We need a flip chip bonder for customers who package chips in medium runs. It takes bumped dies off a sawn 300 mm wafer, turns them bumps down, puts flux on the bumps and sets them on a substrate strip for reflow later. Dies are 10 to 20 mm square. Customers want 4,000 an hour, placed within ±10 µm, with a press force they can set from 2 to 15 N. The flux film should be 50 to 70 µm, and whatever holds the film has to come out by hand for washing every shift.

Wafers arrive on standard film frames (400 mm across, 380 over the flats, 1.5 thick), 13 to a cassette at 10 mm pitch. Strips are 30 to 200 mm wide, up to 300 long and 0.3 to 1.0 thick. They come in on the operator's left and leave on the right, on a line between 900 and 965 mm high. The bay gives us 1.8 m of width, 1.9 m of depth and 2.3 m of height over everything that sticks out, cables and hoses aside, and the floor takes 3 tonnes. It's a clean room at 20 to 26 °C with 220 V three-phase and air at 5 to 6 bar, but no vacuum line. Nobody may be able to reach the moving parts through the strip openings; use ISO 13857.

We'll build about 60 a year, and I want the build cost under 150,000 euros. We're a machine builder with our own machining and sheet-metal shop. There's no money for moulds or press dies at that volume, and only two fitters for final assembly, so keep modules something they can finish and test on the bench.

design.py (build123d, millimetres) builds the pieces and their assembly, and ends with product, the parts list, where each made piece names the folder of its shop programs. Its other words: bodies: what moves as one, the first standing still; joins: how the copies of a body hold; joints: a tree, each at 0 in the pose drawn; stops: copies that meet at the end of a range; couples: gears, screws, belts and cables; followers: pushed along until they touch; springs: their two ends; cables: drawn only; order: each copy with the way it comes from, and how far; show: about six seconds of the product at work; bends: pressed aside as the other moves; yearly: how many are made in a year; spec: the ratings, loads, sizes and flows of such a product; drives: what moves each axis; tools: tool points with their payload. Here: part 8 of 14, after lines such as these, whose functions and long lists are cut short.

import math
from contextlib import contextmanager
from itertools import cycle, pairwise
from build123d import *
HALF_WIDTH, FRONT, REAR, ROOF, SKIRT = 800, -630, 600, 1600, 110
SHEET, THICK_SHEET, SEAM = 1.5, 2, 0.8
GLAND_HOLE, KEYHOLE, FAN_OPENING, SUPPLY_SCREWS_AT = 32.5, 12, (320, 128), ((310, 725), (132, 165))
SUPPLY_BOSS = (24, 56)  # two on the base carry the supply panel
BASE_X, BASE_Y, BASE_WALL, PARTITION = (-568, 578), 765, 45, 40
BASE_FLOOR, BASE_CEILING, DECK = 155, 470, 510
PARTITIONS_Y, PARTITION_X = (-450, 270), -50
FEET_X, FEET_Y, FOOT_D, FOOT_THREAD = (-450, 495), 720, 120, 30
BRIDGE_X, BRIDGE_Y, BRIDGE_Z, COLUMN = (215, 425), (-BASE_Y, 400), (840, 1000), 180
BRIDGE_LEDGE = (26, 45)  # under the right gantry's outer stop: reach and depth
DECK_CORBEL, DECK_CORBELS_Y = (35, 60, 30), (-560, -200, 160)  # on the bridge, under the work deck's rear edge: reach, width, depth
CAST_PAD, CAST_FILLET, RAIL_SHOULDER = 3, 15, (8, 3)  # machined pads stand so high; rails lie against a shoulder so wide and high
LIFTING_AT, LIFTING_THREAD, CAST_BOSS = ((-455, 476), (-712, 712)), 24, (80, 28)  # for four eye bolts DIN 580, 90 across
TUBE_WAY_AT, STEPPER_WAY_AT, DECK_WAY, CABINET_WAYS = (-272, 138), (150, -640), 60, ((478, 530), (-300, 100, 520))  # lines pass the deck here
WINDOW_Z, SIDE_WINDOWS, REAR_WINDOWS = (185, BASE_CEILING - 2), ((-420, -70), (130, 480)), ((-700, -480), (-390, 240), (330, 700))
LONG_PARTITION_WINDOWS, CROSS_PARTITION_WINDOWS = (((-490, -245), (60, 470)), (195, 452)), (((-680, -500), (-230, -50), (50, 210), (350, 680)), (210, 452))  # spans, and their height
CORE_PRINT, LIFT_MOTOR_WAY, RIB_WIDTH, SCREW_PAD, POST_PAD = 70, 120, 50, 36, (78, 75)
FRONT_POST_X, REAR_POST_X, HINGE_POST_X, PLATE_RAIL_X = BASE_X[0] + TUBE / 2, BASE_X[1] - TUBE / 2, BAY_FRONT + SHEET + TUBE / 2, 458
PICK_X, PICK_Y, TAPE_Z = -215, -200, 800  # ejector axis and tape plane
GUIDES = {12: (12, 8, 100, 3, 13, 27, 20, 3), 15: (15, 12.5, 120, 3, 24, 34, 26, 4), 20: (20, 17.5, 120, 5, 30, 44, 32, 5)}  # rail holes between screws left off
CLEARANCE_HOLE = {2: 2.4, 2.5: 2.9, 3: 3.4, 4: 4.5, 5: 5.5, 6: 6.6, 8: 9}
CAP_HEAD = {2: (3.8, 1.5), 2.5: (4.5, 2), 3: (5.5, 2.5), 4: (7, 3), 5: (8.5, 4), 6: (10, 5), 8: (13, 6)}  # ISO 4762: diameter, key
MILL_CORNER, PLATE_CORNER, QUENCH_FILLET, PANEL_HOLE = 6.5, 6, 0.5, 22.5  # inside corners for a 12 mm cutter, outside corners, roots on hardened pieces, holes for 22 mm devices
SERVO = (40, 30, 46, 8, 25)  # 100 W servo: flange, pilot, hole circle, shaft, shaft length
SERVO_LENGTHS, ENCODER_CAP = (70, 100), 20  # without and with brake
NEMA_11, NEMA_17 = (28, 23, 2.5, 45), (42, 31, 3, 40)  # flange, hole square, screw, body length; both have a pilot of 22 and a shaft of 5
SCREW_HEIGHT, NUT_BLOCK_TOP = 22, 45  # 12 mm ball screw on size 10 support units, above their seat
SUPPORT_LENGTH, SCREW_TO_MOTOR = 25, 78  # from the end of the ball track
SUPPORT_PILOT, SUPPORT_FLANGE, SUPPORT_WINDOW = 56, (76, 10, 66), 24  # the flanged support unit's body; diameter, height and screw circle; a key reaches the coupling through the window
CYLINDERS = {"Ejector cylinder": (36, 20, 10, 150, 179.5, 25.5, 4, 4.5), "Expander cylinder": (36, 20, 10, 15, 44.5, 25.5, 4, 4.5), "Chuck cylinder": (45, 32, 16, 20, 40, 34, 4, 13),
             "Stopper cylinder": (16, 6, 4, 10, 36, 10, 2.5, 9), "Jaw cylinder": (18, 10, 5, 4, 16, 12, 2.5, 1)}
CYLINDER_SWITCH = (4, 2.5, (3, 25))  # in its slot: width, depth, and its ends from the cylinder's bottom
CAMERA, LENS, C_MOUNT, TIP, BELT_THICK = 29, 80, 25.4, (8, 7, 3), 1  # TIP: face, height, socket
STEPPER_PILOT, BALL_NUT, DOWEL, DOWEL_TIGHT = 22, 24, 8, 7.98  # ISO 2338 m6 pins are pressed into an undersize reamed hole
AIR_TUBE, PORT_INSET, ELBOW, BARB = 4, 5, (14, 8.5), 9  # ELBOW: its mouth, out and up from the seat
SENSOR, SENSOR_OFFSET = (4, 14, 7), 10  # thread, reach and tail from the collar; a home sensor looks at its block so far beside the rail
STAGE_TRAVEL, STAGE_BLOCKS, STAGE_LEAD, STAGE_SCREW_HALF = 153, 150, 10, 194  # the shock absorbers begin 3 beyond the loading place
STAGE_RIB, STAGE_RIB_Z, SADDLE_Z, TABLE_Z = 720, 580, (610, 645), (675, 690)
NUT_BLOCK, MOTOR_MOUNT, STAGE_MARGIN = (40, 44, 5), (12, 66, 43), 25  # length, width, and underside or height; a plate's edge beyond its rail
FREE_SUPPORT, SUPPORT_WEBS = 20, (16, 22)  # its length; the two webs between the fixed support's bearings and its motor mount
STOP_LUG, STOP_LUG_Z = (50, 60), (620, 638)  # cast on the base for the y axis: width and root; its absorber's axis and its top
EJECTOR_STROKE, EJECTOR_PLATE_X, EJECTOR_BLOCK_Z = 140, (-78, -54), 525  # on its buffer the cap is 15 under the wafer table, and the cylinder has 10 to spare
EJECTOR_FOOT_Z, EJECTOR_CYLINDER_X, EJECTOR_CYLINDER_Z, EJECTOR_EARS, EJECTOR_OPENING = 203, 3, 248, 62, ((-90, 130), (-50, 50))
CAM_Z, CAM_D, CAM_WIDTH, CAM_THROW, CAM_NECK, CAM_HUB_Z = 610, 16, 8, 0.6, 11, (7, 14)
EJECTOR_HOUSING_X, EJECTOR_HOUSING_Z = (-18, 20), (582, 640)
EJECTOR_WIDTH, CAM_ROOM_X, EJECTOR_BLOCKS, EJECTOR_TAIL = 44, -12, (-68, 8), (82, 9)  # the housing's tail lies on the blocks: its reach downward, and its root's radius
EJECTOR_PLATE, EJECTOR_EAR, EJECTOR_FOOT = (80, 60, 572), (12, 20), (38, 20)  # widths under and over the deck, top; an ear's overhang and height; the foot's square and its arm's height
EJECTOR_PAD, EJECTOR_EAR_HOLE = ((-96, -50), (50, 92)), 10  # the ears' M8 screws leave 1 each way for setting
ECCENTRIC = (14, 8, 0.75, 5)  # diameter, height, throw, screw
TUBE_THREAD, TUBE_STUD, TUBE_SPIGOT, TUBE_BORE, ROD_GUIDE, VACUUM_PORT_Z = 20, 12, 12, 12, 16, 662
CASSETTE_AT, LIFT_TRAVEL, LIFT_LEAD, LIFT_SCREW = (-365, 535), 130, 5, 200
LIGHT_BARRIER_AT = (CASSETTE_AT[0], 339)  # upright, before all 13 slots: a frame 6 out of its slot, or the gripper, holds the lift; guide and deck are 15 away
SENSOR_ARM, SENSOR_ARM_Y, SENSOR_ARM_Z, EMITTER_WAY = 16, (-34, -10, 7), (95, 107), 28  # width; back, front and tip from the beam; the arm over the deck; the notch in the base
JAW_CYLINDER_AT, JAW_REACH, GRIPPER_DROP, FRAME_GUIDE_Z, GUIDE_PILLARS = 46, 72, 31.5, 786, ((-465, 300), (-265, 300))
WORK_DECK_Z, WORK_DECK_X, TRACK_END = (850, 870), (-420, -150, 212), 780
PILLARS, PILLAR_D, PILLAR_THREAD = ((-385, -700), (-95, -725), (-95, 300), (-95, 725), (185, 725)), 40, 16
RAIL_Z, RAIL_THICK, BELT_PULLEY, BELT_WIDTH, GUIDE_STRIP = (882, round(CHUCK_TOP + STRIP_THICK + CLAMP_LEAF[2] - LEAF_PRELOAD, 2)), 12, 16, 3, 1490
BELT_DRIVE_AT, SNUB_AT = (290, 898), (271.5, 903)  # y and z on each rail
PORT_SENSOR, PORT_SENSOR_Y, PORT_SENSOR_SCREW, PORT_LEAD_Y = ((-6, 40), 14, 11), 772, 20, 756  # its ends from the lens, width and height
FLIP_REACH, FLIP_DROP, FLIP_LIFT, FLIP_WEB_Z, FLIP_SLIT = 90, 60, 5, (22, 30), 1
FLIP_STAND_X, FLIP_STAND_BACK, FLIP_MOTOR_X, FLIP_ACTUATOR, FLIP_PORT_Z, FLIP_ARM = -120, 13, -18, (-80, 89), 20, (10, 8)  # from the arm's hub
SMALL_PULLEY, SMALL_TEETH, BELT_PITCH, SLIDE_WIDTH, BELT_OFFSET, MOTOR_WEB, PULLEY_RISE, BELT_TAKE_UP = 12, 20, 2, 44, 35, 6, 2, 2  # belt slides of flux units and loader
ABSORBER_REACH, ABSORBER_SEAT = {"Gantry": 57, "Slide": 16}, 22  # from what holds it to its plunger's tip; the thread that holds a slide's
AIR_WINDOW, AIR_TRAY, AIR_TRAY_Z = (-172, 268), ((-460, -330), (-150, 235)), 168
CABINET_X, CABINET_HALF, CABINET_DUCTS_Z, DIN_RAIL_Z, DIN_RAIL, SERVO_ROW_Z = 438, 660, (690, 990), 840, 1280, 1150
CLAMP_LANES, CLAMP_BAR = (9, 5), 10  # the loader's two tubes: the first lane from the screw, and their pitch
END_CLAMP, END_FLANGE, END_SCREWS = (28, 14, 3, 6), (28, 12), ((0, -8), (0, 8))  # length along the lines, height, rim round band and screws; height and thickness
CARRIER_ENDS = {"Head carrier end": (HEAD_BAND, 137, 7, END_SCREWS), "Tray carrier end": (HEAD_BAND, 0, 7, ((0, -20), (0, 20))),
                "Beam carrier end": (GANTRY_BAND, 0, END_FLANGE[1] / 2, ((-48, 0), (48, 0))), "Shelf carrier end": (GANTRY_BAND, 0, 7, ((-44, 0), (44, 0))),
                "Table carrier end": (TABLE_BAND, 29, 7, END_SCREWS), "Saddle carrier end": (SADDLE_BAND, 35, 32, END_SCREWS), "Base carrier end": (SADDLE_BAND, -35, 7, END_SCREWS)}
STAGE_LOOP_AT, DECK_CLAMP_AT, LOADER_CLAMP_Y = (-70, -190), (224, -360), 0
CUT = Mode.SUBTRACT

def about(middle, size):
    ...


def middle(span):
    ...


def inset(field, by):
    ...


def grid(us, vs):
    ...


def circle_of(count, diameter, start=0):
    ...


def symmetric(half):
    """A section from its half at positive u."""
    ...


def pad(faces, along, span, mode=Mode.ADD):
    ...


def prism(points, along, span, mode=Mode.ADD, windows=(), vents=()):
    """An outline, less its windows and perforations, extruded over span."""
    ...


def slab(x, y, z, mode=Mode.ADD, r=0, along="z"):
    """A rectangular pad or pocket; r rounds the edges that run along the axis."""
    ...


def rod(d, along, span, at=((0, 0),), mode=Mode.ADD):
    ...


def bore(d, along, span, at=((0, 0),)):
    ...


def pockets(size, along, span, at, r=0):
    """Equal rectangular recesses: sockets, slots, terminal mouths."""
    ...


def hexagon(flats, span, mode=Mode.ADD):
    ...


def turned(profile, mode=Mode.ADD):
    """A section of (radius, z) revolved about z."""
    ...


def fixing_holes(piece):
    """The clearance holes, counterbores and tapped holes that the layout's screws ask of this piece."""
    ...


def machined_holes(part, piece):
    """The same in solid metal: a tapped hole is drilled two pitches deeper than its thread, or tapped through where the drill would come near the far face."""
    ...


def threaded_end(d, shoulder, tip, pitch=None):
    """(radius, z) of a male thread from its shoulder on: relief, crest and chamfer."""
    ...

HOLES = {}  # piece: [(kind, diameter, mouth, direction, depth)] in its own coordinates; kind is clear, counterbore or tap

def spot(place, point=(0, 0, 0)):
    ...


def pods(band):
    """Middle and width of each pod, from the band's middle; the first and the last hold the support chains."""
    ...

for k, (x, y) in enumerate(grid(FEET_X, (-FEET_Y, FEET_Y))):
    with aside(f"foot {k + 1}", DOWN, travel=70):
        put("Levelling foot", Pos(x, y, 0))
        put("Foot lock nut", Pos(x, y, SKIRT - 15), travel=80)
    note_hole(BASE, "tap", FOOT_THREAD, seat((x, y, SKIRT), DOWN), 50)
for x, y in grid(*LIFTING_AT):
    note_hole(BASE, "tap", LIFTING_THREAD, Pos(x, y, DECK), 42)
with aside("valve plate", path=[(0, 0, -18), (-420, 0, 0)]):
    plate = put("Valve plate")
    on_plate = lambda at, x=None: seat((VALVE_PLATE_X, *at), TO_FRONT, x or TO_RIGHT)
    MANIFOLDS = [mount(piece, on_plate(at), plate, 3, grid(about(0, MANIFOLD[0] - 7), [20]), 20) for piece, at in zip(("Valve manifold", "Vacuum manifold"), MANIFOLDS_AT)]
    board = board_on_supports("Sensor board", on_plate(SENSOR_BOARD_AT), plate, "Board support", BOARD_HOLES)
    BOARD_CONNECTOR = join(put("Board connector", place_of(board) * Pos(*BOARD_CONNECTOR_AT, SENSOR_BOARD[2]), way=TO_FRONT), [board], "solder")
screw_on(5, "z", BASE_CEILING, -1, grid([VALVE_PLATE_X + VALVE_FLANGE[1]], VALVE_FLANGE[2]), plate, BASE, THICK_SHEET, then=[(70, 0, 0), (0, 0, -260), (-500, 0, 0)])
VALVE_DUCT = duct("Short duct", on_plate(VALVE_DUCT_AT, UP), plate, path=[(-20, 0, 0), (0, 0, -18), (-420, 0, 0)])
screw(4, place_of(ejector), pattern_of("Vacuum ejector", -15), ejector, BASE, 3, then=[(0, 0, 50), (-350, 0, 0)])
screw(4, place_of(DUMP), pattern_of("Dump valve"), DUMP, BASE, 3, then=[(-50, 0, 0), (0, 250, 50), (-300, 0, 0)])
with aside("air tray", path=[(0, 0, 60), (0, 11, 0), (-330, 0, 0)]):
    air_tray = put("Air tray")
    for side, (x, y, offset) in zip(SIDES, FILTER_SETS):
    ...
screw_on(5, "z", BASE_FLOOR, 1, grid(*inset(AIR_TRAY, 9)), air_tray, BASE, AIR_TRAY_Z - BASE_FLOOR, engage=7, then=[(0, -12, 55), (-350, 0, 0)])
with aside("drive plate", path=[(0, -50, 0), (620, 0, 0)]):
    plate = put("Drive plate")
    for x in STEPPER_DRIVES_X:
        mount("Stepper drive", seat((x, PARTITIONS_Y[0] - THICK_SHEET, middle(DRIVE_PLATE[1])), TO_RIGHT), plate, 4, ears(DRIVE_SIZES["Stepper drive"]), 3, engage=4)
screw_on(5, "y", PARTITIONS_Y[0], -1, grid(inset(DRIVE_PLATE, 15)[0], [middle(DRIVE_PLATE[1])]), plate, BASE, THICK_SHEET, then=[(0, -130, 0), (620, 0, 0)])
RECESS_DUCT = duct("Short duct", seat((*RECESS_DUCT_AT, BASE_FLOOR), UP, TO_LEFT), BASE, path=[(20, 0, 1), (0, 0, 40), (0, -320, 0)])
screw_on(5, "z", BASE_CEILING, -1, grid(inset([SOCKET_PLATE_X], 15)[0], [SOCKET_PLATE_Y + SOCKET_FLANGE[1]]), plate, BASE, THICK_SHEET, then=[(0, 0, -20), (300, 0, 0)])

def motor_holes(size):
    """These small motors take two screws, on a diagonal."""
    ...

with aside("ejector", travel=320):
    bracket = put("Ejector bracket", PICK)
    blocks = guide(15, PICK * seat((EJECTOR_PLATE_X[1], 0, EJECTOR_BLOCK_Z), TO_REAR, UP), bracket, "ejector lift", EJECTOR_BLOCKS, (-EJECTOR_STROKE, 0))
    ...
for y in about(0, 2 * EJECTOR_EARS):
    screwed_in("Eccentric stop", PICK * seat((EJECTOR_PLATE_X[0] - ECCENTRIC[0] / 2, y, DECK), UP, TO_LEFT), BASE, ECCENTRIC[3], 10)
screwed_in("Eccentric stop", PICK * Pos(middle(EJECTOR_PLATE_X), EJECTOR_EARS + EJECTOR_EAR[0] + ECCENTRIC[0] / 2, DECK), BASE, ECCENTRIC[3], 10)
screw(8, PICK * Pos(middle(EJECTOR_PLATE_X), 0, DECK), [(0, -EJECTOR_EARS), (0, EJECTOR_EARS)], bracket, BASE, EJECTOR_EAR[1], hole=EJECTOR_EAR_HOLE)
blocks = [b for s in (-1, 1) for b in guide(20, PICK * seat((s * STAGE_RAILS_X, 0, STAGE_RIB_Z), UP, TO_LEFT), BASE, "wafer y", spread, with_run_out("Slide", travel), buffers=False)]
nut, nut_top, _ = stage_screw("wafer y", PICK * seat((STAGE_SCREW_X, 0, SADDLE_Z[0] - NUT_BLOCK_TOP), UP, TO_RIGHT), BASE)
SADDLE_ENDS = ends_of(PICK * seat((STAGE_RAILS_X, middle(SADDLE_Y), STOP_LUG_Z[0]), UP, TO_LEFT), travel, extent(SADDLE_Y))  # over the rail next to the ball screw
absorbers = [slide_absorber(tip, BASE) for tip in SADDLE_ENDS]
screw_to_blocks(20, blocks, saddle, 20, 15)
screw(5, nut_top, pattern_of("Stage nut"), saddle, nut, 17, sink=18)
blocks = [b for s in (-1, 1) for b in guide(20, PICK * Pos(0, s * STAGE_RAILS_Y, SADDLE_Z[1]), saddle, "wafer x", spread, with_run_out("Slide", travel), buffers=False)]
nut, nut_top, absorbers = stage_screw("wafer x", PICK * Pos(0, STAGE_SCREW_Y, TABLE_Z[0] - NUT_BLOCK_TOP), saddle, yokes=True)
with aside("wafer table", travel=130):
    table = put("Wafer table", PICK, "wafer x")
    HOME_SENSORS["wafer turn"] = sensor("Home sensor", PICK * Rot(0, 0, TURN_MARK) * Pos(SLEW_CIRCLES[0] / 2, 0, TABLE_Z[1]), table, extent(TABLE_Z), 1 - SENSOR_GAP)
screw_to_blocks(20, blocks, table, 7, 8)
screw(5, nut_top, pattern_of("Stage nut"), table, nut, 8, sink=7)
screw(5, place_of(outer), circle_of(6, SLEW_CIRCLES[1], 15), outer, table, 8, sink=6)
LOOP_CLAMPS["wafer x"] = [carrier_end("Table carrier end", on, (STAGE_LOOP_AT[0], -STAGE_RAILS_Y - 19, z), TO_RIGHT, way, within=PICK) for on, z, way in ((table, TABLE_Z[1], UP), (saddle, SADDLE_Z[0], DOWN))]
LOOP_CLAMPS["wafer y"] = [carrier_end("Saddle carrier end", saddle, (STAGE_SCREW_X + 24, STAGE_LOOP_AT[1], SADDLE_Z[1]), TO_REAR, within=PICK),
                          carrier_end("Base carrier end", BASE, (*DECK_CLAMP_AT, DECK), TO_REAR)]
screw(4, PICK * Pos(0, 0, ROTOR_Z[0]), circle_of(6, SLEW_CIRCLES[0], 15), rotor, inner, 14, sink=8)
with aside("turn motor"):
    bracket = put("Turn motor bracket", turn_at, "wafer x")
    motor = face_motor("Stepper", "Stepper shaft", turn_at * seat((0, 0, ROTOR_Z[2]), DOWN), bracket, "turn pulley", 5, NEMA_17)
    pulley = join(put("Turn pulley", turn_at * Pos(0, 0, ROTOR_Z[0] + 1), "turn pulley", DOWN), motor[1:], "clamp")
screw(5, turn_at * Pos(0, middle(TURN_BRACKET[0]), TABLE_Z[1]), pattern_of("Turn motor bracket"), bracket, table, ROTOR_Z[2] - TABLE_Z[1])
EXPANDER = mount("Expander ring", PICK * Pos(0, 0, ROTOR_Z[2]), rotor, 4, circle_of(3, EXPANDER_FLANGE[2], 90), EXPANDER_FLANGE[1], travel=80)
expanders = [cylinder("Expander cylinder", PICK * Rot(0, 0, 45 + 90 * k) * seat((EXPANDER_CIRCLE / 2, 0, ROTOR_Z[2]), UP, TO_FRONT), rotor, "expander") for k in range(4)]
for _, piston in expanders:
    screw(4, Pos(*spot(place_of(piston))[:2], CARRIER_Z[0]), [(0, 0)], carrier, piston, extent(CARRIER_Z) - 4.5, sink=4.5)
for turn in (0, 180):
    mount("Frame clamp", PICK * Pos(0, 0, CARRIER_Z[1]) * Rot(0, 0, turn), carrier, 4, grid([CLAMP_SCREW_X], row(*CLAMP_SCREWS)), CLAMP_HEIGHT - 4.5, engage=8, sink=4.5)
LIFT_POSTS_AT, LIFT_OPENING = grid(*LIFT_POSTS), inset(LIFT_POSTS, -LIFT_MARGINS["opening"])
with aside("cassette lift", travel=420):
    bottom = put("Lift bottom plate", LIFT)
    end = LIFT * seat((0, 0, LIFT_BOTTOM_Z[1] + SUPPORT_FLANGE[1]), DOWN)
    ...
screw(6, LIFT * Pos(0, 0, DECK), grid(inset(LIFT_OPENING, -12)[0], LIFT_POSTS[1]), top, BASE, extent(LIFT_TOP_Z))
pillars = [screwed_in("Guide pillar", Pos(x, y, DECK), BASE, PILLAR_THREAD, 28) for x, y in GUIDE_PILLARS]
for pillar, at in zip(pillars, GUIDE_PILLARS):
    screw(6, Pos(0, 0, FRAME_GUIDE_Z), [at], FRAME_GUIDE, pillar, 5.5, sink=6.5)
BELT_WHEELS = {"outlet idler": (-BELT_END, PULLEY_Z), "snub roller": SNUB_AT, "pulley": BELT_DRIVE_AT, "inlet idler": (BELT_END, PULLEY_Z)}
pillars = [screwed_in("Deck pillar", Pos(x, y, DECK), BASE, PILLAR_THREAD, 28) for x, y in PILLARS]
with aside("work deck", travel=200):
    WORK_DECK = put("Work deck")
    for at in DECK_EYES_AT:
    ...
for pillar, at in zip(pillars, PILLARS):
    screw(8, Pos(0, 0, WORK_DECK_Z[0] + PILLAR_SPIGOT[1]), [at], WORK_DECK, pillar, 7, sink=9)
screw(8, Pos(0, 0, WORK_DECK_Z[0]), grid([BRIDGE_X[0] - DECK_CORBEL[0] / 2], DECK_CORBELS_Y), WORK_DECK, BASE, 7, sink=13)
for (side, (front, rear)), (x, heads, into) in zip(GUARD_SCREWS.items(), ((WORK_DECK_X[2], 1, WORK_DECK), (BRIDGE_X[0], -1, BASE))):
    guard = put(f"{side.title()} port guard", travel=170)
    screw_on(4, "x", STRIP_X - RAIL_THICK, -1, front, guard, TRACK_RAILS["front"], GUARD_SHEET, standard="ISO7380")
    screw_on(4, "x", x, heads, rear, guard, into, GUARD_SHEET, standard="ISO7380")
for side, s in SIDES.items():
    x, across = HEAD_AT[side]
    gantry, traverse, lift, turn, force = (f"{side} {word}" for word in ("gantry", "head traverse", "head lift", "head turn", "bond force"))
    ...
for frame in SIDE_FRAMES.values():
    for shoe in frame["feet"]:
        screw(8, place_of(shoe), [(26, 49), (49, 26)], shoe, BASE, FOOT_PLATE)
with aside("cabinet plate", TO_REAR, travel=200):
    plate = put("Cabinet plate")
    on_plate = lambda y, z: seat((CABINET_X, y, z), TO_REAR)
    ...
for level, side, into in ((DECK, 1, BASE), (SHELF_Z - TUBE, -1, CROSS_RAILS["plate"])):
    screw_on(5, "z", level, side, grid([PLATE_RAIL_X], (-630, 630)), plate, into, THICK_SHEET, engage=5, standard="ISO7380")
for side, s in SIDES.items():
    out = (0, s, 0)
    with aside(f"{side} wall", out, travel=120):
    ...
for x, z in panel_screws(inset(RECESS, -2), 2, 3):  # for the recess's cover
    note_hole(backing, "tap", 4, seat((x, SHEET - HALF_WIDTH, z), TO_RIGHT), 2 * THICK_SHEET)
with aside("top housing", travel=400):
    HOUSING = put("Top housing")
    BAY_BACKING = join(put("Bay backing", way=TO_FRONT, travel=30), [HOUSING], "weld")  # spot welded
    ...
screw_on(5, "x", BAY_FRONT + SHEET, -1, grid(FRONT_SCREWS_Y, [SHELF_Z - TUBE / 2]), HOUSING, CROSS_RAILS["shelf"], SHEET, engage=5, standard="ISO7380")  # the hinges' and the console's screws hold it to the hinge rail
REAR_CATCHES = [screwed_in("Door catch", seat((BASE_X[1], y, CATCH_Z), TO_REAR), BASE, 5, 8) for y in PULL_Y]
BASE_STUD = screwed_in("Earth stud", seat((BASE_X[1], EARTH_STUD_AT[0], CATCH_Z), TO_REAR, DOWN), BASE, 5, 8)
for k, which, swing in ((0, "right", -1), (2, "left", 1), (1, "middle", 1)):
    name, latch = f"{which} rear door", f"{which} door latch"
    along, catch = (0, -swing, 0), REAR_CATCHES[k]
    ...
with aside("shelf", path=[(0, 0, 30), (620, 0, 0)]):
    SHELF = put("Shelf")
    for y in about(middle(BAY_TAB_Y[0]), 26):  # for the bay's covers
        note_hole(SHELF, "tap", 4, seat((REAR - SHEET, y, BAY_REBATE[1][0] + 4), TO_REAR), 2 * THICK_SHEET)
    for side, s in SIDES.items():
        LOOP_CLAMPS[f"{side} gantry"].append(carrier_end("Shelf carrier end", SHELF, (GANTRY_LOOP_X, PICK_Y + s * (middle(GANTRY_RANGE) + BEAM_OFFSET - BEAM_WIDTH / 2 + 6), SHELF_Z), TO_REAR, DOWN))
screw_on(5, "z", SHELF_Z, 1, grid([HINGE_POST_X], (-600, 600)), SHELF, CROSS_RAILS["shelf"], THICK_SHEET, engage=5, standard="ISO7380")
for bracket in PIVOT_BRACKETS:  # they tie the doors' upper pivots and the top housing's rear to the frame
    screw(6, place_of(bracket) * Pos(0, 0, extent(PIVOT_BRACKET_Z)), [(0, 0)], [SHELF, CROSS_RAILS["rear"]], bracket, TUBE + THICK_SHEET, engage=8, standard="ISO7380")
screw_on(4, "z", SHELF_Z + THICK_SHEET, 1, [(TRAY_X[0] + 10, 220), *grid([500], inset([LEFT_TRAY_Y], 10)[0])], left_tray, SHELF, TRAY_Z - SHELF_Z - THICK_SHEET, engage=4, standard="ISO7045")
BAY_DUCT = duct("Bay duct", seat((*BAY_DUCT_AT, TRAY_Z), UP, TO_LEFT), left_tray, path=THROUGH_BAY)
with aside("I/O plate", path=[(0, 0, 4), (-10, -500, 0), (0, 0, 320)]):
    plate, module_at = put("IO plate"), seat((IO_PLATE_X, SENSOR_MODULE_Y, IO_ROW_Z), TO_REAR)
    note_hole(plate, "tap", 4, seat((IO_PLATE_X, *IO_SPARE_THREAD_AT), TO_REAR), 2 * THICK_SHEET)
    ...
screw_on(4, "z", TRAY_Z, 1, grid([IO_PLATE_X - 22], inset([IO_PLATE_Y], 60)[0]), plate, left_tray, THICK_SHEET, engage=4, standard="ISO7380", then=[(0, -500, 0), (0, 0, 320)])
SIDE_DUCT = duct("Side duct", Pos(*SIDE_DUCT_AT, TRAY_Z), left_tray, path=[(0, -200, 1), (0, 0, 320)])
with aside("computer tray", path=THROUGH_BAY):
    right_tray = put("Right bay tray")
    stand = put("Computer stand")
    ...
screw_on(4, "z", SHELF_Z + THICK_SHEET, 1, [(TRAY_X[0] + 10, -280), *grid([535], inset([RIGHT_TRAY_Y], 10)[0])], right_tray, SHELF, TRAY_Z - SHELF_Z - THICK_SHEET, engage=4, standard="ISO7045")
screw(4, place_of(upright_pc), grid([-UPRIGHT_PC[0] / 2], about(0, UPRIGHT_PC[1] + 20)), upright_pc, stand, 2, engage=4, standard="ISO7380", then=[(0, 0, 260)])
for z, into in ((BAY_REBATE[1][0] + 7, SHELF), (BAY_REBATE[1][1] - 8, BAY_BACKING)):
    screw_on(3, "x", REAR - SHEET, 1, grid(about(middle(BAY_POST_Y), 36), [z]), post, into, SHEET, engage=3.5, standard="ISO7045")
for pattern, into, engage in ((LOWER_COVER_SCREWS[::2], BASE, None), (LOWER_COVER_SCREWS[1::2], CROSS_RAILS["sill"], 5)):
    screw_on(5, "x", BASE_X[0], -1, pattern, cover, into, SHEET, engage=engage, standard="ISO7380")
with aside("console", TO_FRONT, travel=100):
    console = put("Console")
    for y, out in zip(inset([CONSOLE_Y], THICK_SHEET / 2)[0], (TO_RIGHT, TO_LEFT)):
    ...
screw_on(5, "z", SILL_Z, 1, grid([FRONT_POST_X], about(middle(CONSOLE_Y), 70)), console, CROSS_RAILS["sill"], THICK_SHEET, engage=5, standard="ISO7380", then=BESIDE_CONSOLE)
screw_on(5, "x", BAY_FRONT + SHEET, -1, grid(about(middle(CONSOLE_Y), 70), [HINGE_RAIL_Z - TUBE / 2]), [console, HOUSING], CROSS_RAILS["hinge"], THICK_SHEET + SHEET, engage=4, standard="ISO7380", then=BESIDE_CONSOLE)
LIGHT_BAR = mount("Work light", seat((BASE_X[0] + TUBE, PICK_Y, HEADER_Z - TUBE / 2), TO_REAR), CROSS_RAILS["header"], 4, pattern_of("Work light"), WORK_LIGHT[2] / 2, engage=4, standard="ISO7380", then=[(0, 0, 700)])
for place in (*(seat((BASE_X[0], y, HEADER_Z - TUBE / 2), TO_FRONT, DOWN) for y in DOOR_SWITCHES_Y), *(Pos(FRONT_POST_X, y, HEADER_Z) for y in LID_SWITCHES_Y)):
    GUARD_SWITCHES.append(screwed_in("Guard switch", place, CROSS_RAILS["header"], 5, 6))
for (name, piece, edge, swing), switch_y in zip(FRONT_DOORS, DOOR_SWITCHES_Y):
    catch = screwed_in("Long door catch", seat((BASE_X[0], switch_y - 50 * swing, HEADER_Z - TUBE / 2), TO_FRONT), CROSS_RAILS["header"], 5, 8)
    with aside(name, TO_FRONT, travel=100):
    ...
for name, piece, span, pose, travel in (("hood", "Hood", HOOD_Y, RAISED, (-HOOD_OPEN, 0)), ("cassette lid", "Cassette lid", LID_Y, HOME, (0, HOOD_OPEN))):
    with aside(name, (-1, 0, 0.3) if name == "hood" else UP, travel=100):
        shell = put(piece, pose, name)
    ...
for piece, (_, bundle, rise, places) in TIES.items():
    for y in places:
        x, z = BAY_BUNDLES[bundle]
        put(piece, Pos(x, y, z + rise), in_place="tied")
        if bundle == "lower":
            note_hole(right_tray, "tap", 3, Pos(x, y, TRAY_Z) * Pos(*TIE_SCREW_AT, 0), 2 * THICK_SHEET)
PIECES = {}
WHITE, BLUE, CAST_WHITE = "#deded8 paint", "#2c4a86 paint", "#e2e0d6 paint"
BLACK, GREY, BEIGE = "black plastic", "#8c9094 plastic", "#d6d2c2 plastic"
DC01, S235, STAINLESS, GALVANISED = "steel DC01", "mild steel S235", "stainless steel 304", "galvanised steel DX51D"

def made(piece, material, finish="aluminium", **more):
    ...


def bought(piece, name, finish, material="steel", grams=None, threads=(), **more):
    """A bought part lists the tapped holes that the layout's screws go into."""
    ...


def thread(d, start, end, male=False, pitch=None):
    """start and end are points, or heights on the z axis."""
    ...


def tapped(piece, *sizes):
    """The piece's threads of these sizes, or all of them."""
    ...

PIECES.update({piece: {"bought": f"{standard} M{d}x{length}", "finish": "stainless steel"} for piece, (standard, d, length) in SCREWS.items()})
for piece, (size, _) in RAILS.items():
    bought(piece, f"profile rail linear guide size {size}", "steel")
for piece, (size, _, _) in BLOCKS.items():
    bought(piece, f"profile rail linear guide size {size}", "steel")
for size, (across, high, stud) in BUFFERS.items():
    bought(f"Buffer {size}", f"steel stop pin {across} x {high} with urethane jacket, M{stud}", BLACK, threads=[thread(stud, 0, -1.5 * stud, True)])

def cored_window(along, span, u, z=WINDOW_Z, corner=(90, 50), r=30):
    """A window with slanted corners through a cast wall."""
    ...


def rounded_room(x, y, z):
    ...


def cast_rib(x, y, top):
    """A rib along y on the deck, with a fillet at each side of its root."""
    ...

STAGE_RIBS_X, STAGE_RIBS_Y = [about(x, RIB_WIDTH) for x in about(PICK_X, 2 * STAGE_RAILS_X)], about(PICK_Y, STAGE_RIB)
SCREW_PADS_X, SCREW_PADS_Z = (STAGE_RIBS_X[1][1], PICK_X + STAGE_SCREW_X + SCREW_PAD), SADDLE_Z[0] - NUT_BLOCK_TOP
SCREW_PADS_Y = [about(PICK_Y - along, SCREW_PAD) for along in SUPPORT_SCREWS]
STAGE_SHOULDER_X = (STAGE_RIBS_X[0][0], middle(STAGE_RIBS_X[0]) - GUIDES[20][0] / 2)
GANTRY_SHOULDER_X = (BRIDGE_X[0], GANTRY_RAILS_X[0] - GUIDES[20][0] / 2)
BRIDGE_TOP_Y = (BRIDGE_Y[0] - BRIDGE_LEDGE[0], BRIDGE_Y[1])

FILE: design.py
def cast_base(stock=0):
    """The base as cast, with stock on the faces that are machined."""
    (x0, x1), wall, fillet_r, pads = BASE_X, BASE_WALL, CAST_FILLET, (DECK - CAST_PAD, DECK + stock)
    rooms_x = ((x0 + wall, PARTITION_X), (PARTITION_X + PARTITION, x1 - wall))
    rooms_y = ((wall - BASE_Y, PARTITIONS_Y[0]), (PARTITIONS_Y[0] + PARTITION, PARTITIONS_Y[1]), (PARTITIONS_Y[1] + PARTITION, BASE_Y - wall))
    columns_y = ((BRIDGE_Y[0], BRIDGE_Y[0] + COLUMN), (BRIDGE_Y[1] - COLUMN, BRIDGE_Y[1]))
    core_x, lift_opening = (BRIDGE_X[0] + wall, BRIDGE_X[1] - wall), [[at + edge for edge in span] for at, span in zip(CASSETTE_AT, LIFT_OPENING)]
    with BuildPart() as part:
        slab(BASE_X, (-BASE_Y, BASE_Y), (SKIRT - stock, pads[0]), r=5)
        # Gantry bridge on two hollow columns
        cast_rib(BRIDGE_X, BRIDGE_Y, BRIDGE_Z[1] + RAIL_SHOULDER[1] + stock)
        slab(inset([BRIDGE_X], -fillet_r)[0], (columns_y[0][1], columns_y[1][0]), (pads[0], BRIDGE_Z[0]), CUT, r=(fillet_r, fillet_r, 80, 80), along="x")
        slab(BRIDGE_X, (BRIDGE_TOP_Y[0], BRIDGE_Y[0]), (BRIDGE_Z[1] - BRIDGE_LEDGE[1], BRIDGE_Z[1] + RAIL_SHOULDER[1] + stock), r=(fillet_r, 0, 0, 0), along="x")
        for y in DECK_CORBELS_Y:
            slab(about(BRIDGE_X[0], 2 * DECK_CORBEL[0]), about(y, DECK_CORBEL[1]), (WORK_DECK_Z[0] - DECK_CORBEL[2], WORK_DECK_Z[0] + stock), r=(10, 10, 0, 0), along="y")
        rounded_room(core_x, (BRIDGE_Y[0] + wall, BRIDGE_Y[1] - wall), (BRIDGE_Z[0] + PARTITION, BRIDGE_Z[1] - wall))
        bore(CORE_PRINT, "y", BRIDGE_Y, [(middle(BRIDGE_X), middle(BRIDGE_Z) - 2)])
        for y in columns_y:
            slab(inset([core_x], 5)[0], inset([y], wall + 5)[0], (BASE_CEILING - fillet_r, middle(BRIDGE_Z)), CUT, r=20)
        for x, y in grid(rooms_x, rooms_y):
            rounded_room(x, y, (BASE_FLOOR, BASE_CEILING))
        # Windows: sides, front, rear, partitions
        for s in (-1, 1):
            for x in SIDE_WINDOWS:
                cored_window("y", (s * BASE_Y, s * (BASE_Y - wall - fillet_r)), x)
        for y, corner in ((REAR_WINDOWS[0], (50, 50)), (AIR_WINDOW, (70, 35)), (REAR_WINDOWS[2], (60, 45))):
            cored_window("x", (x0, x0 + wall + fillet_r), y, corner=corner)
        for y in REAR_WINDOWS:
            slab((x1 - wall - fillet_r, x1), y, (WINDOW_Z[0] - 5, WINDOW_Z[1]), CUT, r=30, along="x")
        for y, x in grid(PARTITIONS_Y, LONG_PARTITION_WINDOWS[0]):
            slab(x, inset([(y, y + PARTITION)], -fillet_r)[0], LONG_PARTITION_WINDOWS[1], CUT, r=45, along="y")
        for y in CROSS_PARTITION_WINDOWS[0]:
            slab((PARTITION_X, PARTITION_X + PARTITION), y, CROSS_PARTITION_WINDOWS[1], CUT, r=40, along="x")
        # Bosses for the feet and the lifting eyes, ribs under the wafer stage, pads on the deck
        rod(CAST_BOSS[0], "z", (BASE_FLOOR, BASE_FLOOR + CAST_BOSS[1]), grid(FEET_X, (-FEET_Y, FEET_Y)))
        rod(CAST_BOSS[0] - 20, "z", (BASE_CEILING - CAST_BOSS[1], pads[1]), grid(*LIFTING_AT))
        for x, shoulder in zip(STAGE_RIBS_X, (RAIL_SHOULDER[1], 0)):
            cast_rib(x, STAGE_RIBS_Y, STAGE_RIB_Z + shoulder + stock)
        for y in SCREW_PADS_Y:
            slab(SCREW_PADS_X, y, (pads[0], SCREW_PADS_Z + stock), r=(0, 10, 10, 0))
        for tip in SADDLE_ENDS:  # a lug for each of the saddle's shock absorbers
            (width, root), (axis, top), face = STOP_LUG, STOP_LUG_Z, ABSORBER_REACH["Slide"]
            section = [(face, pads[0]), (face, top), (face + ABSORBER_SEAT, top), (face + ABSORBER_SEAT, 2 * axis - top), (face + root, pads[0])]
            prism([(spot(tip, (-behind, 0, 0))[1], z) for behind, z in section], "x", about(spot(tip)[0], width))
        rod(PILLAR_D + 4, "z", pads, PILLARS + GUIDE_PILLARS)
        slab(*inset(lift_opening, -25), pads, r=10)
        for s in (-1, 1):
            slab([PICK_X + x for x in EJECTOR_PAD[0]], [PICK_Y + s * y for y in EJECTOR_PAD[1]], pads, r=5)
        for x, s in grid(((x0, x0 + POST_PAD[0]), (x1 - POST_PAD[0], x1)), (-1, 1)):
            slab(x, (s * (BASE_Y - POST_PAD[1]), s * BASE_Y), pads, r=5)
        slab(about(PLATE_RAIL_X - 3, 40), about(0, 2 * CABINET_HALF), pads, r=5)
        slab(*(about(at, 30) for at in DECK_CLAMP_AT), (pads[0], DECK), r=5)  # left as cast
        for y in SUPPLY_SCREWS_AT[0]:
            slab((x1, REAR - SHEET + stock), about(y, SUPPLY_BOSS[0]), about(middle(SUPPLY_SCREWS_AT[1]), SUPPLY_BOSS[1]), r=8, along="x")
        # Openings for the ejector, the cassette lift and the lines
        through = (BASE_CEILING - fillet_r, pads[1])
        slab(*([at + edge for edge in span] for at, span in zip((PICK_X, PICK_Y), EJECTOR_OPENING)), through, CUT, r=12)
        slab(*lift_opening, through, CUT, r=15)
        bore(EMITTER_WAY, "z", through, [LIGHT_BARRIER_AT])
        bore(LIFT_MOTOR_WAY, "z", (SKIRT - stock, BASE_FLOOR), [CASSETTE_AT])
        bore(DECK_WAY, "z", through, [TUBE_WAY_AT, STEPPER_WAY_AT])
        for y in CABINET_WAYS[1]:
            slab(CABINET_WAYS[0], about(y, 140), through, CUT, r=20)
    return part.part


def make_base_casting():
    casting = cast_base()
    with BuildPart() as part:
        add(casting)
        # Rail seats, each pair with one shoulder
        slab((GANTRY_SHOULDER_X[1], BRIDGE_X[1]), BRIDGE_TOP_Y, (BRIDGE_Z[1], BRIDGE_Z[1] + RAIL_SHOULDER[1]), CUT)
        slab((STAGE_SHOULDER_X[1], STAGE_RIBS_X[0][1]), STAGE_RIBS_Y, (STAGE_RIB_Z, STAGE_RIB_Z + RAIL_SHOULDER[1]), CUT)
        machined_holes(part, "Base casting")
    return part.part


made("Base casting", "cast iron GJL-300", CAST_WHITE, threads=tapped("Base casting", FOOT_THREAD, PILLAR_THREAD))
FOOT_NECK, FOOT_FLATS, FOOT_Z = 48, 41, (14, 44, 66, BASE_FLOOR - 2)  # tops of rim, cone, neck and stud


def make_levelling_foot():
    rim, cone, neck, top = FOOT_Z
    with BuildPart() as part:
        turned([(0, 0), (FOOT_D / 2 - 1, 0), (FOOT_D / 2, 1), (FOOT_D / 2, rim), (FOOT_NECK / 2, cone), (FOOT_NECK / 2, neck), *threaded_end(FOOT_THREAD, neck, top), (0, top)])
        for s in (-1, 1):
            slab((s * FOOT_FLATS / 2, s * FOOT_NECK), about(0, FOOT_NECK), (cone + 4, neck), CUT)
    return part.part


made("Levelling foot", STAINLESS, "stainless steel", threads=[thread(FOOT_THREAD, FOOT_Z[2] + 7, FOOT_Z[3], True)])


def make_nut(d, flats, high):
    with BuildPart() as part:
        hexagon(flats, (0, high))
        bore(d, "z", (0, high))
    return part.part


PIECES["Foot lock nut"] = {"bought": "ISO4035 M30"}


# ---- Motors, cylinders, screws and belts
def rotor_room(shaft_d, length):
    bore(shaft_d + 0.1, "z", (-8, 3))
    bore(16.1, "z", (-length, -8))


def make_servo(piece="Servo", length=SERVO_LENGTHS[0]):
    flange, pilot, _, shaft_d, _ = SERVO
    with BuildPart() as part:
        slab(about(0, flange), about(0, flange), (-5, 0), r=3)
        rod(pilot - 0.04, "z", (0, 2.5))
        prism(circle_of(8, 41, 22.5), "z", (ENCODER_CAP - length, -5))
        turned([(0, -length), (18, -length, 3), (18, ENCODER_CAP - length), (0, ENCODER_CAP - length)])
        rotor_room(shaft_d, 30)
        fixing_holes(piece)
    return part.part


def make_motor_shaft(d, length):
    with BuildPart() as part:
        turned([(0, -29.95), (8, -29.95), (8, -8.05), (d / 2, -8.05), (d / 2, length), (0, length)])
    return part.part


def stepper_case(size, length, pilot=2):
    slab(about(0, size[0]), about(0, size[0]), (-length, 0), r=size[0] / 4)  # the stator's stack, between two end shields
    for z in ((-length, 8 - length), (-8, 0)):
        slab(about(0, size[0]), about(0, size[0]), z, r=2)
    if pilot:
        rod(STEPPER_PILOT - 0.04, "z", (0, pilot))


def make_stepper(piece="Stepper", size=NEMA_17, shaft_d=5):
    with BuildPart() as part:
        stepper_case(size, size[3])
        rotor_room(shaft_d, 30)
        fixing_holes(piece)
    return part.part


def make_linear_stepper():
    with BuildPart() as part:
        stepper_case(NEMA_11, 33)
        bore(6.1, "z", (-8, 2))
        bore(12.1, "z", (-12 - 2 * FLIP_LIFT, -8))
        fixing_holes("Linear stepper")
    return part.part


FLIP_ROD = FLIP_ACTUATOR[1] - FLIP_WEB_Z[1]


def make_linear_stepper_rod():
    with BuildPart() as part:
        turned([(0, -12 - FLIP_LIFT), (6, -12 - FLIP_LIFT), (6, -8 - FLIP_LIFT), (3, -8 - FLIP_LIFT), (3, FLIP_ROD), (2, FLIP_ROD), (2, FLIP_ROD + 6), (0, FLIP_ROD + 6)])
    return part.part


def make_cylinder(piece):
    (size, piston, rod_d, stroke, length), (wide, deep, switch) = CYLINDERS[piece][:5], CYLINDER_SWITCH
    with BuildPart() as part:
        slab(about(0, size), about(0, size), (0, length), r=size / 12)
        bore(piston, "z", (4, 8 + stroke))
        bore(rod_d + 0.06, "z", (8, length))
        bore(AIR_TUBE, "x", (size / 2 - 3, size / 2), [(0, PORT_INSET), (0, length - PORT_INSET)])
        if length > switch[1]:
            slab(about(0, wide + 0.6), (size / 2 - deep, size / 2), (0, length), CUT)
            slab(about(0, wide), (size / 2 - deep, size / 2), switch, r=1, along="y")
        fixing_holes(piece)
    return part.part


def make_cylinder_rod(piece, stud=0):
    _, piston, rod_d, _, length, _, _, proud = CYLINDERS[piece]
    with BuildPart() as part:
        rod(piston - 0.06, "z", (4, 8))
        rod(rod_d, "z", (8, length + proud))
        if stud:
            rod(stud, "z", (length + proud, length + proud + 9))
        if piece + " rod" in HOLES:
            fixing_holes(piece + " rod")
    return part.part


def screw_profile(start, end):
    """A 12 mm ball screw's thread, bearing journal and drive end."""
    return [(6, start), (6, end), (5, end), (5, end + 36), (4, end + 36), (4, end + 51), (0, end + 51)]


def make_stage_screw():
    with BuildPart() as part:
        turned([(0, -STAGE_SCREW_HALF - 15), (4, -STAGE_SCREW_HALF - 15), (4, -STAGE_SCREW_HALF), *screw_profile(-STAGE_SCREW_HALF, STAGE_SCREW_HALF)])
    return part.part


def make_lift_screw():
    with BuildPart() as part:
        turned([(0, -LIFT_SCREW), *screw_profile(-LIFT_SCREW, 0)])
    return part.part


def make_lift_nut():
    with BuildPart() as part:
        rod(42, "z", (-8, 0))
        slab((-25, 25), (-15, 15), (-8, 0), Mode.INTERSECT)
        rod(BALL_NUT - 0.04, "z", (0, 24))
        bore(12.06, "z", (-8, 24))
        fixing_holes("Lift nut")
    return part.part


def make_support(piece, journal, length, motor_mount=False):
    with BuildPart() as part:
        slab((-30, 30), (-SCREW_HEIGHT, 10.5), (0.02, length - 0.02))
        slab((-17, 17), (0, 17), (0.02, length - 0.02))
        bore(journal + 0.04, "z", (0, length))
        if motor_mount:
            thick, width, high = MOTOR_MOUNT
            plate = (SCREW_TO_MOTOR - thick, SCREW_TO_MOTOR)
            slab(about(0, width), (-SCREW_HEIGHT, high - SCREW_HEIGHT), plate)
            for s in (-1, 1):
                slab([s * u for u in SUPPORT_WEBS], (-SCREW_HEIGHT, 0), (length / 2, plate[0]))
            bore(SERVO[1], "z", plate)
        fixing_holes(piece)
    return part.part


def make_flange_support():
    (flange, high, _), mount = SUPPORT_FLANGE, (SUPPORT_LENGTH - 0.02, SCREW_TO_MOTOR)
    with BuildPart() as part:
        rod(flange, "z", (0.02, high))
        rod(SUPPORT_PILOT - 0.04, "z", (high, mount[1]))
        bore(10.04, "z", (0, SUPPORT_LENGTH))
        bore(SERVO[1], "z", mount)
        bore(SUPPORT_WINDOW, "y", about(0, SUPPORT_PILOT), [(0, middle(mount))])
        fixing_holes("Flange support")
    return part.part


def make_coupling(screw_d=8):
    with BuildPart() as part:
        turned([(screw_d / 2, 0), (10, 0), (10, 9), (8, 9), (8, 17), (10, 17), (10, 26), (SERVO[3] / 2, 26), (SERVO[3] / 2, 13.5), (1.5, 13.5), (1.5, 12.5), (screw_d / 2, 12.5)])
    return part.part


def make_pulley(d, hole=5):
    """A flanged pulley for a 6 mm toothed belt."""
    with BuildPart() as part:
        turned([(hole / 2, 0), (d / 2 + 2, 0), (d / 2 + 2, 1.5), (d / 2, 1.5), (d / 2, 8.5), (d / 2 + 2, 8.5), (d / 2 + 2, 10), (hole / 2, 10)])
    return part.part


def make_belt_pulley(hole=5):
    with BuildPart() as part:
        r = BELT_PULLEY / 2
        turned([(hole / 2, 0), (r, 0), (r, 3.5), (r + 0.7, 3.5), (r + 0.7, 4.2), (5.5, 4.2), (5.5, 7.5), (hole / 2, 7.5)])
    return part.part


def make_idler_stud(rise, width):
    top = rise + width + 0.05
    with BuildPart() as part:
        turned([(0, -8), (2, -8), (2, 0), (4, 0), (4, rise - 0.05), (2.5, rise - 0.05), (2.5, top), (4, top), (4, top + 2), (0, top + 2)])
    return part.part


def belt_line(wheels, out):
    """The line so far outside a belt's inner face. wheels: (u, v, diameter), anticlockwise; a negative one lies on the belt's back."""
    circles, runs = [(Vector(u, v), d / 2 + out - BELT_THICK * (d < 0)) for u, v, d in wheels], []
    for (a, first), (b, second) in pairwise(circles + circles[:1]):
        outward = (b - a).normalized().rotate(Axis.Z, -math.degrees(math.acos((first - second) / (b - a).length)))
        runs.append(Edge.make_line(a + outward * first, b + outward * second))
    return Wire([edge for run, onward in pairwise(runs + runs[:1]) for edge in (run, Edge.make_tangent_arc(run @ 1, run % 1, onward @ 0))])


def make_belt(wheels, along, across):
    with BuildPart() as part:
        pad([Face(belt_line(wheels, BELT_THICK), [belt_line(wheels, 0)])], along, across)
    return part.part


def make_timing_belt(first, second, apart):
    """Round two pulleys of these diameters, the second along x."""
    return make_belt([(0, 0, first), (apart, 0, second)], "z", (2, 8))


def make_conveyor_belt():
    """It is stretched on; the snub roller wraps it round the driving pulley."""
    return make_belt([(*at, -BELT_PULLEY if at == SNUB_AT else BELT_PULLEY) for at in BELT_WHEELS.values()], "x", about(0, BELT_WIDTH))


def slot_size(motor):
    width = CLEARANCE_HOLE[motor[2]] + 0.1
    return width, width + BELT_TAKE_UP

def motor_slots(motor, at, z):
    """The motor slides along y to tension its belt."""
    bore(STEPPER_PILOT + BELT_TAKE_UP, "z", z, [at])
    pockets(slot_size(motor), "z", z, [(at[0] + u, at[1] + v) for u, v in motor_holes(motor)], slot_size(motor)[0] / 2)


for piece, name, grams in (("Servo", "AC servo motor 100 W, 200 V, 40 flange, 0.32 N m, with multi-turn absolute encoder", 380), ("Braked servo", "AC servo motor 100 W, 200 V, 40 flange, 0.32 N m, with multi-turn absolute encoder and 24 V brake", 580),
                           ("Stepper", "stepper motor NEMA 17, 24 V 1.5 A, 0.4 N m", 240), ("Small stepper", "stepper motor NEMA 11, 24 V 0.7 A, 0.1 N m", 120)):
    bought(piece, name, "black paint", "aluminium", grams)
    bought(piece + " shaft", name, "steel")
LINEAR_STEPPER, WIDTH_STEPPER = "captive linear stepper actuator size 11, 24 V 0.7 A, self-locking screw 6 x 2, stroke 10", "stepper motor NEMA 11 with lead screw 6 x 2 and anti-backlash nut, 24 V 0.7 A"
bought("Linear stepper", LINEAR_STEPPER, "black paint", "aluminium", 110)
bought("Linear stepper rod", LINEAR_STEPPER, "stainless steel", threads=[thread(4, FLIP_ROD, FLIP_ROD + 6, True)])
bought("Width stepper", WIDTH_STEPPER, "black paint", "aluminium", 120)
bought("Width screw", WIDTH_STEPPER, "stainless steel")
bought("Width nut", WIDTH_STEPPER, "#d8d8d2 plastic", "acetal (POM)")
for piece, (_, piston, _, stroke, length, _, _, proud) in CYLINDERS.items():
    name = f"compact air cylinder, bore {piston}, stroke {stroke}, double acting, with throttled push-in ports" + " and a piston switch, 24 V 0.2 W" * (length > CYLINDER_SWITCH[2][1])
    bought(piece, name, "aluminium", "aluminium")
    bought(piece + " rod", name, "chrome", threads=[thread(8, length + proud, length + proud + 9, True)] if piece == "Ejector cylinder" else ())
for piece, lead, end, kind in (("Stage", STAGE_LEAD, STAGE_SCREW_HALF, "block"), ("Lift", LIFT_LEAD, 0, "flanged")):
    bought(f"{piece} screw", f"ground ball screw 12 x {lead} with {kind} nut", "steel", threads=[thread(10, end + SUPPORT_LENGTH, end + 36, True, 1)])
    bought(f"{piece} nut", f"ground ball screw 12 x {lead} with {kind} nut", "steel")
bought("Fixed support", "bearing support unit size 10 with motor mount 40, two angular contact bearings 7000", "blackened steel")
bought("Flange support", "flanged bearing support unit size 10 with motor mount 40, two angular contact bearings 7000", "blackened steel")
bought("Free support", "bearing support unit size 10, floating ball bearing 608", "blackened steel")
bought("Screw lock nut", "bearing lock nut M10 x 1", "blackened steel", threads=[thread(10, 0, 8, pitch=1)])
bought("Coupling", "clamp-hub disc coupling 20 x 26, bores 8 and 8", "aluminium", "aluminium")
bought("Head coupling", "clamp-hub disc coupling 20 x 26, bores 4 and 8", "aluminium", "aluminium")
bought("Turn pulley", "clamp-hub timing pulley HTD 3M, 20 teeth", "aluminium", "aluminium")
bought("Small pulley", "clamp-hub timing pulley, 2 mm pitch, 20 teeth", "aluminium", "aluminium")
bought("Belt pulley", "clamp-hub flat belt pulley 16", "aluminium", "aluminium")
for piece, name in (("Small idler", "idler pulley 12 with ball bearings on an M4 stud"), ("Belt idler", "idler pulley 16 with ball bearings on an M4 stud")):
    bought(piece, name, "aluminium", "aluminium")
    bought(piece + " stud", name, "steel", threads=[thread(4, 0, -8, True)])
for piece, pitch, length in (("Turn belt", 3, 1290), ("Flux belt", BELT_PITCH, 380), ("Loader belt", BELT_PITCH, 1390)):  # bought belts and pulleys are drawn without teeth
    bought(piece, f"endless timing belt, {pitch} mm pitch, 6 wide, {length} long", "black rubber", "rubber PU")
bought("Conveyor belt", "endless elastic antistatic flat belt 3 x 1", "#1f4a3a rubber", "rubber PU")


# ---- Fittings, seals and sensors
def make_vacuum_elbow():
    reach, high = ELBOW
    with BuildPart() as part:
        rod(5, "z", (-3.5, 0))
        hexagon(8, (0, 3))
        turned([(0, 3), (4, 3), (4, high + 4.5, 1), (0, high + 4.5)])
        rod(7.5, "x", (0, reach), [(0, high)])
        bore(AIR_TUBE, "x", (4, reach), [(0, high)])
        bore(2, "x", (0, 4), [(0, high)])
        bore(2.5, "z", (-3.5, high + 1.5))
    return part.part


def make_vacuum_barb():
    with BuildPart() as part:
        turned([(0, -3), (1.5, -3), (1.5, 3), (1.25, 3), (1.25, 6), (1.6, 6), (1.1, BARB), (0, BARB)])
        hexagon(4.5, (0, 3))
        bore(1.2, "z", (-3, BARB))
    return part.part


def make_o_ring(inside, cord):
    with BuildPart() as part:
        Torus((inside + cord) / 2, cord / 2)
    return part.part


def make_dowel(length, d=DOWEL):
    r, lead = d / 2, d / 10
    with BuildPart() as part:
        turned([(0, 0), (r - lead, 0), (r, lead), (r, length - lead), (r - lead, length), (0, length)])
    return part.part


def make_carrier_end(piece):
    """Its halves and their two captive screws are drawn as one."""
    (band, aside, level, screws), (length, high, rim, boss) = CARRIER_ENDS[piece], END_CLAMP
    lanes, flange = [(aside + u, width) for u, width in pods(band)], piece == "Beam carrier end"
    across, top = about(aside, sum(width for _, width in lanes) + 2 * rim), END_FLANGE[1] if flange else high
    ends = (min(across[0], screws[0][0] - boss), max(across[1], screws[1][0] + boss))
    with BuildPart() as part:
        slab(ends, about(0, END_FLANGE[0] if flange else length), (0, top), r=2)
        if level > high / 2:
            slab(across, about(0, length), (high, level + high / 2), r=2)
        if screws[1][1] > length / 2:  # countersunk in two tabs under the band
            top = rim
            slab(about(0, 2 * boss), about(0, 2 * (screws[1][1] + boss)), (0, top), r=2)
        for u, width in lanes:
            slab(about(u, width), *((about(0, width), (0, top)) if flange else (about(0, length), about(level, width))), CUT)
        rod(4, "z", (-6, 0), screws)
        for u, v in screws:
            prism([(u + a, v + b) for a, b in circle_of(6, CAP_HEAD[4][1] / math.cos(math.pi / 6))], "z", (top - 2.5, top), CUT)
    return part.part


def make_line_clamp():
    (first, pitch), half = CLAMP_LANES, CLAMP_BAR / 2
    slot = (first - pitch / 2, first + 1.5 * pitch)
    with BuildPart() as part:
        slab((-half, slot[1] + 2.5), (-half, half), (0, CLAMP_BAR), r=2)
        slab(slot, (-half, half), about(half, 4.5), CUT, r=2, along="y")
        rod(4, "z", (-5.5, 0))
        hexagon(CAP_HEAD[4][1], (CLAMP_BAR - 2.5, CLAMP_BAR), CUT)
    return part.part


def make_sensor():
    d, reach, tail = SENSOR
    with BuildPart() as part:
        rod(d, "z", (-reach, tail))
        hexagon(7, (0, 2.5))
    return part.part


def make_port_sensor():
    """It looks up at the strip; the rear rail passes over it."""
    ends, width, high = PORT_SENSOR
    with BuildPart() as part:
        slab(ends, about(0, width), (0, high), r=2)
        slab(about(0, 6), about(0, width - 4), (high - 0.5, high), CUT, r=1)
        fixing_holes("Port sensor")
    return part.part


bought("Port sensor", "flat diffuse photoelectric sensor with background suppression, 24 V 0.5 W", BLACK, "PBT-GF30", 15)
bought("Vacuum elbow", "push-in elbow with sealing washer, M5 to 4 mm tube", "#d8d8d2 plastic", "PBT-GF30", 4, [thread(5, 0, -3.5, True)])
bought("Vacuum barb", "barb fitting with sealing washer, M3 to 4 mm tube", "nickel", "brass", threads=[thread(3, 0, -3, True)])
bought("Short line clamp", "rubber-lined strain relief bar for 2 lines, with captive M4 screw", GREY, "PA6", threads=[thread(4, 0, -5.5, True)])
for piece, (band, _, _, screws) in CARRIER_ENDS.items():
    bought(piece, f"end clamp of a flat clean-room cable carrier with {len(band)} pods and 2 support chains, with two captive M4 screws", "black anodised aluminium", "aluminium",
           threads=[thread(4, (u, v, 0), (u, v, -6), True) for u, v in screws])
for piece, name in (("Home sensor", "inductive proximity sensor, range 1,"), ("Strip sensor", "diffuse photoelectric sensor, range 60,"),
                    ("Frame emitter", "through-beam photoelectric sensor, emitter, range 1000,"), ("Frame receiver", "through-beam photoelectric sensor, receiver, aperture 2,")):
    bought(piece, name + " M4, 24 V 0.3 W", "stainless steel", threads=[thread(SENSOR[0], 0, -SENSOR[1], True)])


# ---- Die ejector
def make_ejector_bracket():
    (lower, upper, top), tip, ear_z = EJECTOR_PLATE, EJECTOR_EARS + EJECTOR_EAR[0], DECK + EJECTOR_EAR[1]
    with BuildPart() as part:
        prism(symmetric([(lower / 2, EJECTOR_FOOT_Z, 3), (lower / 2, DECK, MILL_CORNER), (tip, DECK), (tip, ear_z), (upper / 2, ear_z, MILL_CORNER), (upper / 2, top, 3)]), "x", EJECTOR_PLATE_X)
        machined_holes(part, "Ejector bracket")
    return part.part


def make_eccentric_stop():
    d, high, throw, stud = ECCENTRIC
    with BuildPart() as part:
        rod(d, "z", (0, high), [(throw, 0)])
        hexagon(10, (high, high + 5))  # a spanner turns and holds it while its screw is locked
        hexagon(CAP_HEAD[stud][1], (high + 2, high + 5), CUT)
        rod(stud, "z", (-1.5 * stud, 0))
    return part.part


def make_ejector_foot():
    (front, rear), low, arm = about(EJECTOR_CYLINDER_X, EJECTOR_FOOT[0]), EJECTOR_FOOT_Z, EJECTOR_FOOT_Z + EJECTOR_FOOT[1]
    with BuildPart() as part:
        prism([(EJECTOR_PLATE_X[1], low), (rear, low), (rear, EJECTOR_CYLINDER_Z), (front, EJECTOR_CYLINDER_Z), (front, arm, 9), (EJECTOR_PLATE_X[1], arm)], "y", about(0, rear - front))
        machined_holes(part, "Ejector foot")
    return part.part


def make_ejector_housing():
    (root, rear), (low, top), back, tail = EJECTOR_HOUSING_X, EJECTOR_HOUSING_Z, EJECTOR_PLATE_X[1] + GUIDES[15][4], EJECTOR_BLOCK_Z - EJECTOR_TAIL[0]
    with BuildPart() as part:
        prism([(back, tail), (root, tail), (root, low, EJECTOR_TAIL[1]), (rear, low), (rear, top), (back, top)], "y", about(0, EJECTOR_WIDTH))
        bore(SERVO[1], "x", (CAM_ROOM_X, EJECTOR_HOUSING_X[1]), [(0, CAM_Z)])
        bore(TUBE_THREAD, "z", (CAM_Z, EJECTOR_HOUSING_Z[1]))
        machined_holes(part, "Ejector housing")
    return part.part


def make_needle_cam():
    with BuildPart() as part:
        rod(CAM_D, "z", about(0, CAM_WIDTH), [(CAM_THROW, 0)])
        rod(CAM_NECK, "z", (CAM_WIDTH / 2, CAM_HUB_Z[0]))
        rod(CAM_D, "z", CAM_HUB_Z)
        fillet(part.edges().filter_by(GeomType.CIRCLE).sort_by(SortBy.RADIUS)[:2], QUENCH_FILLET)
        bore(SERVO[3], "z", (-CAM_WIDTH / 2, CAM_HUB_Z[1]))
        machined_holes(part, "Needle cam")
    return part.part
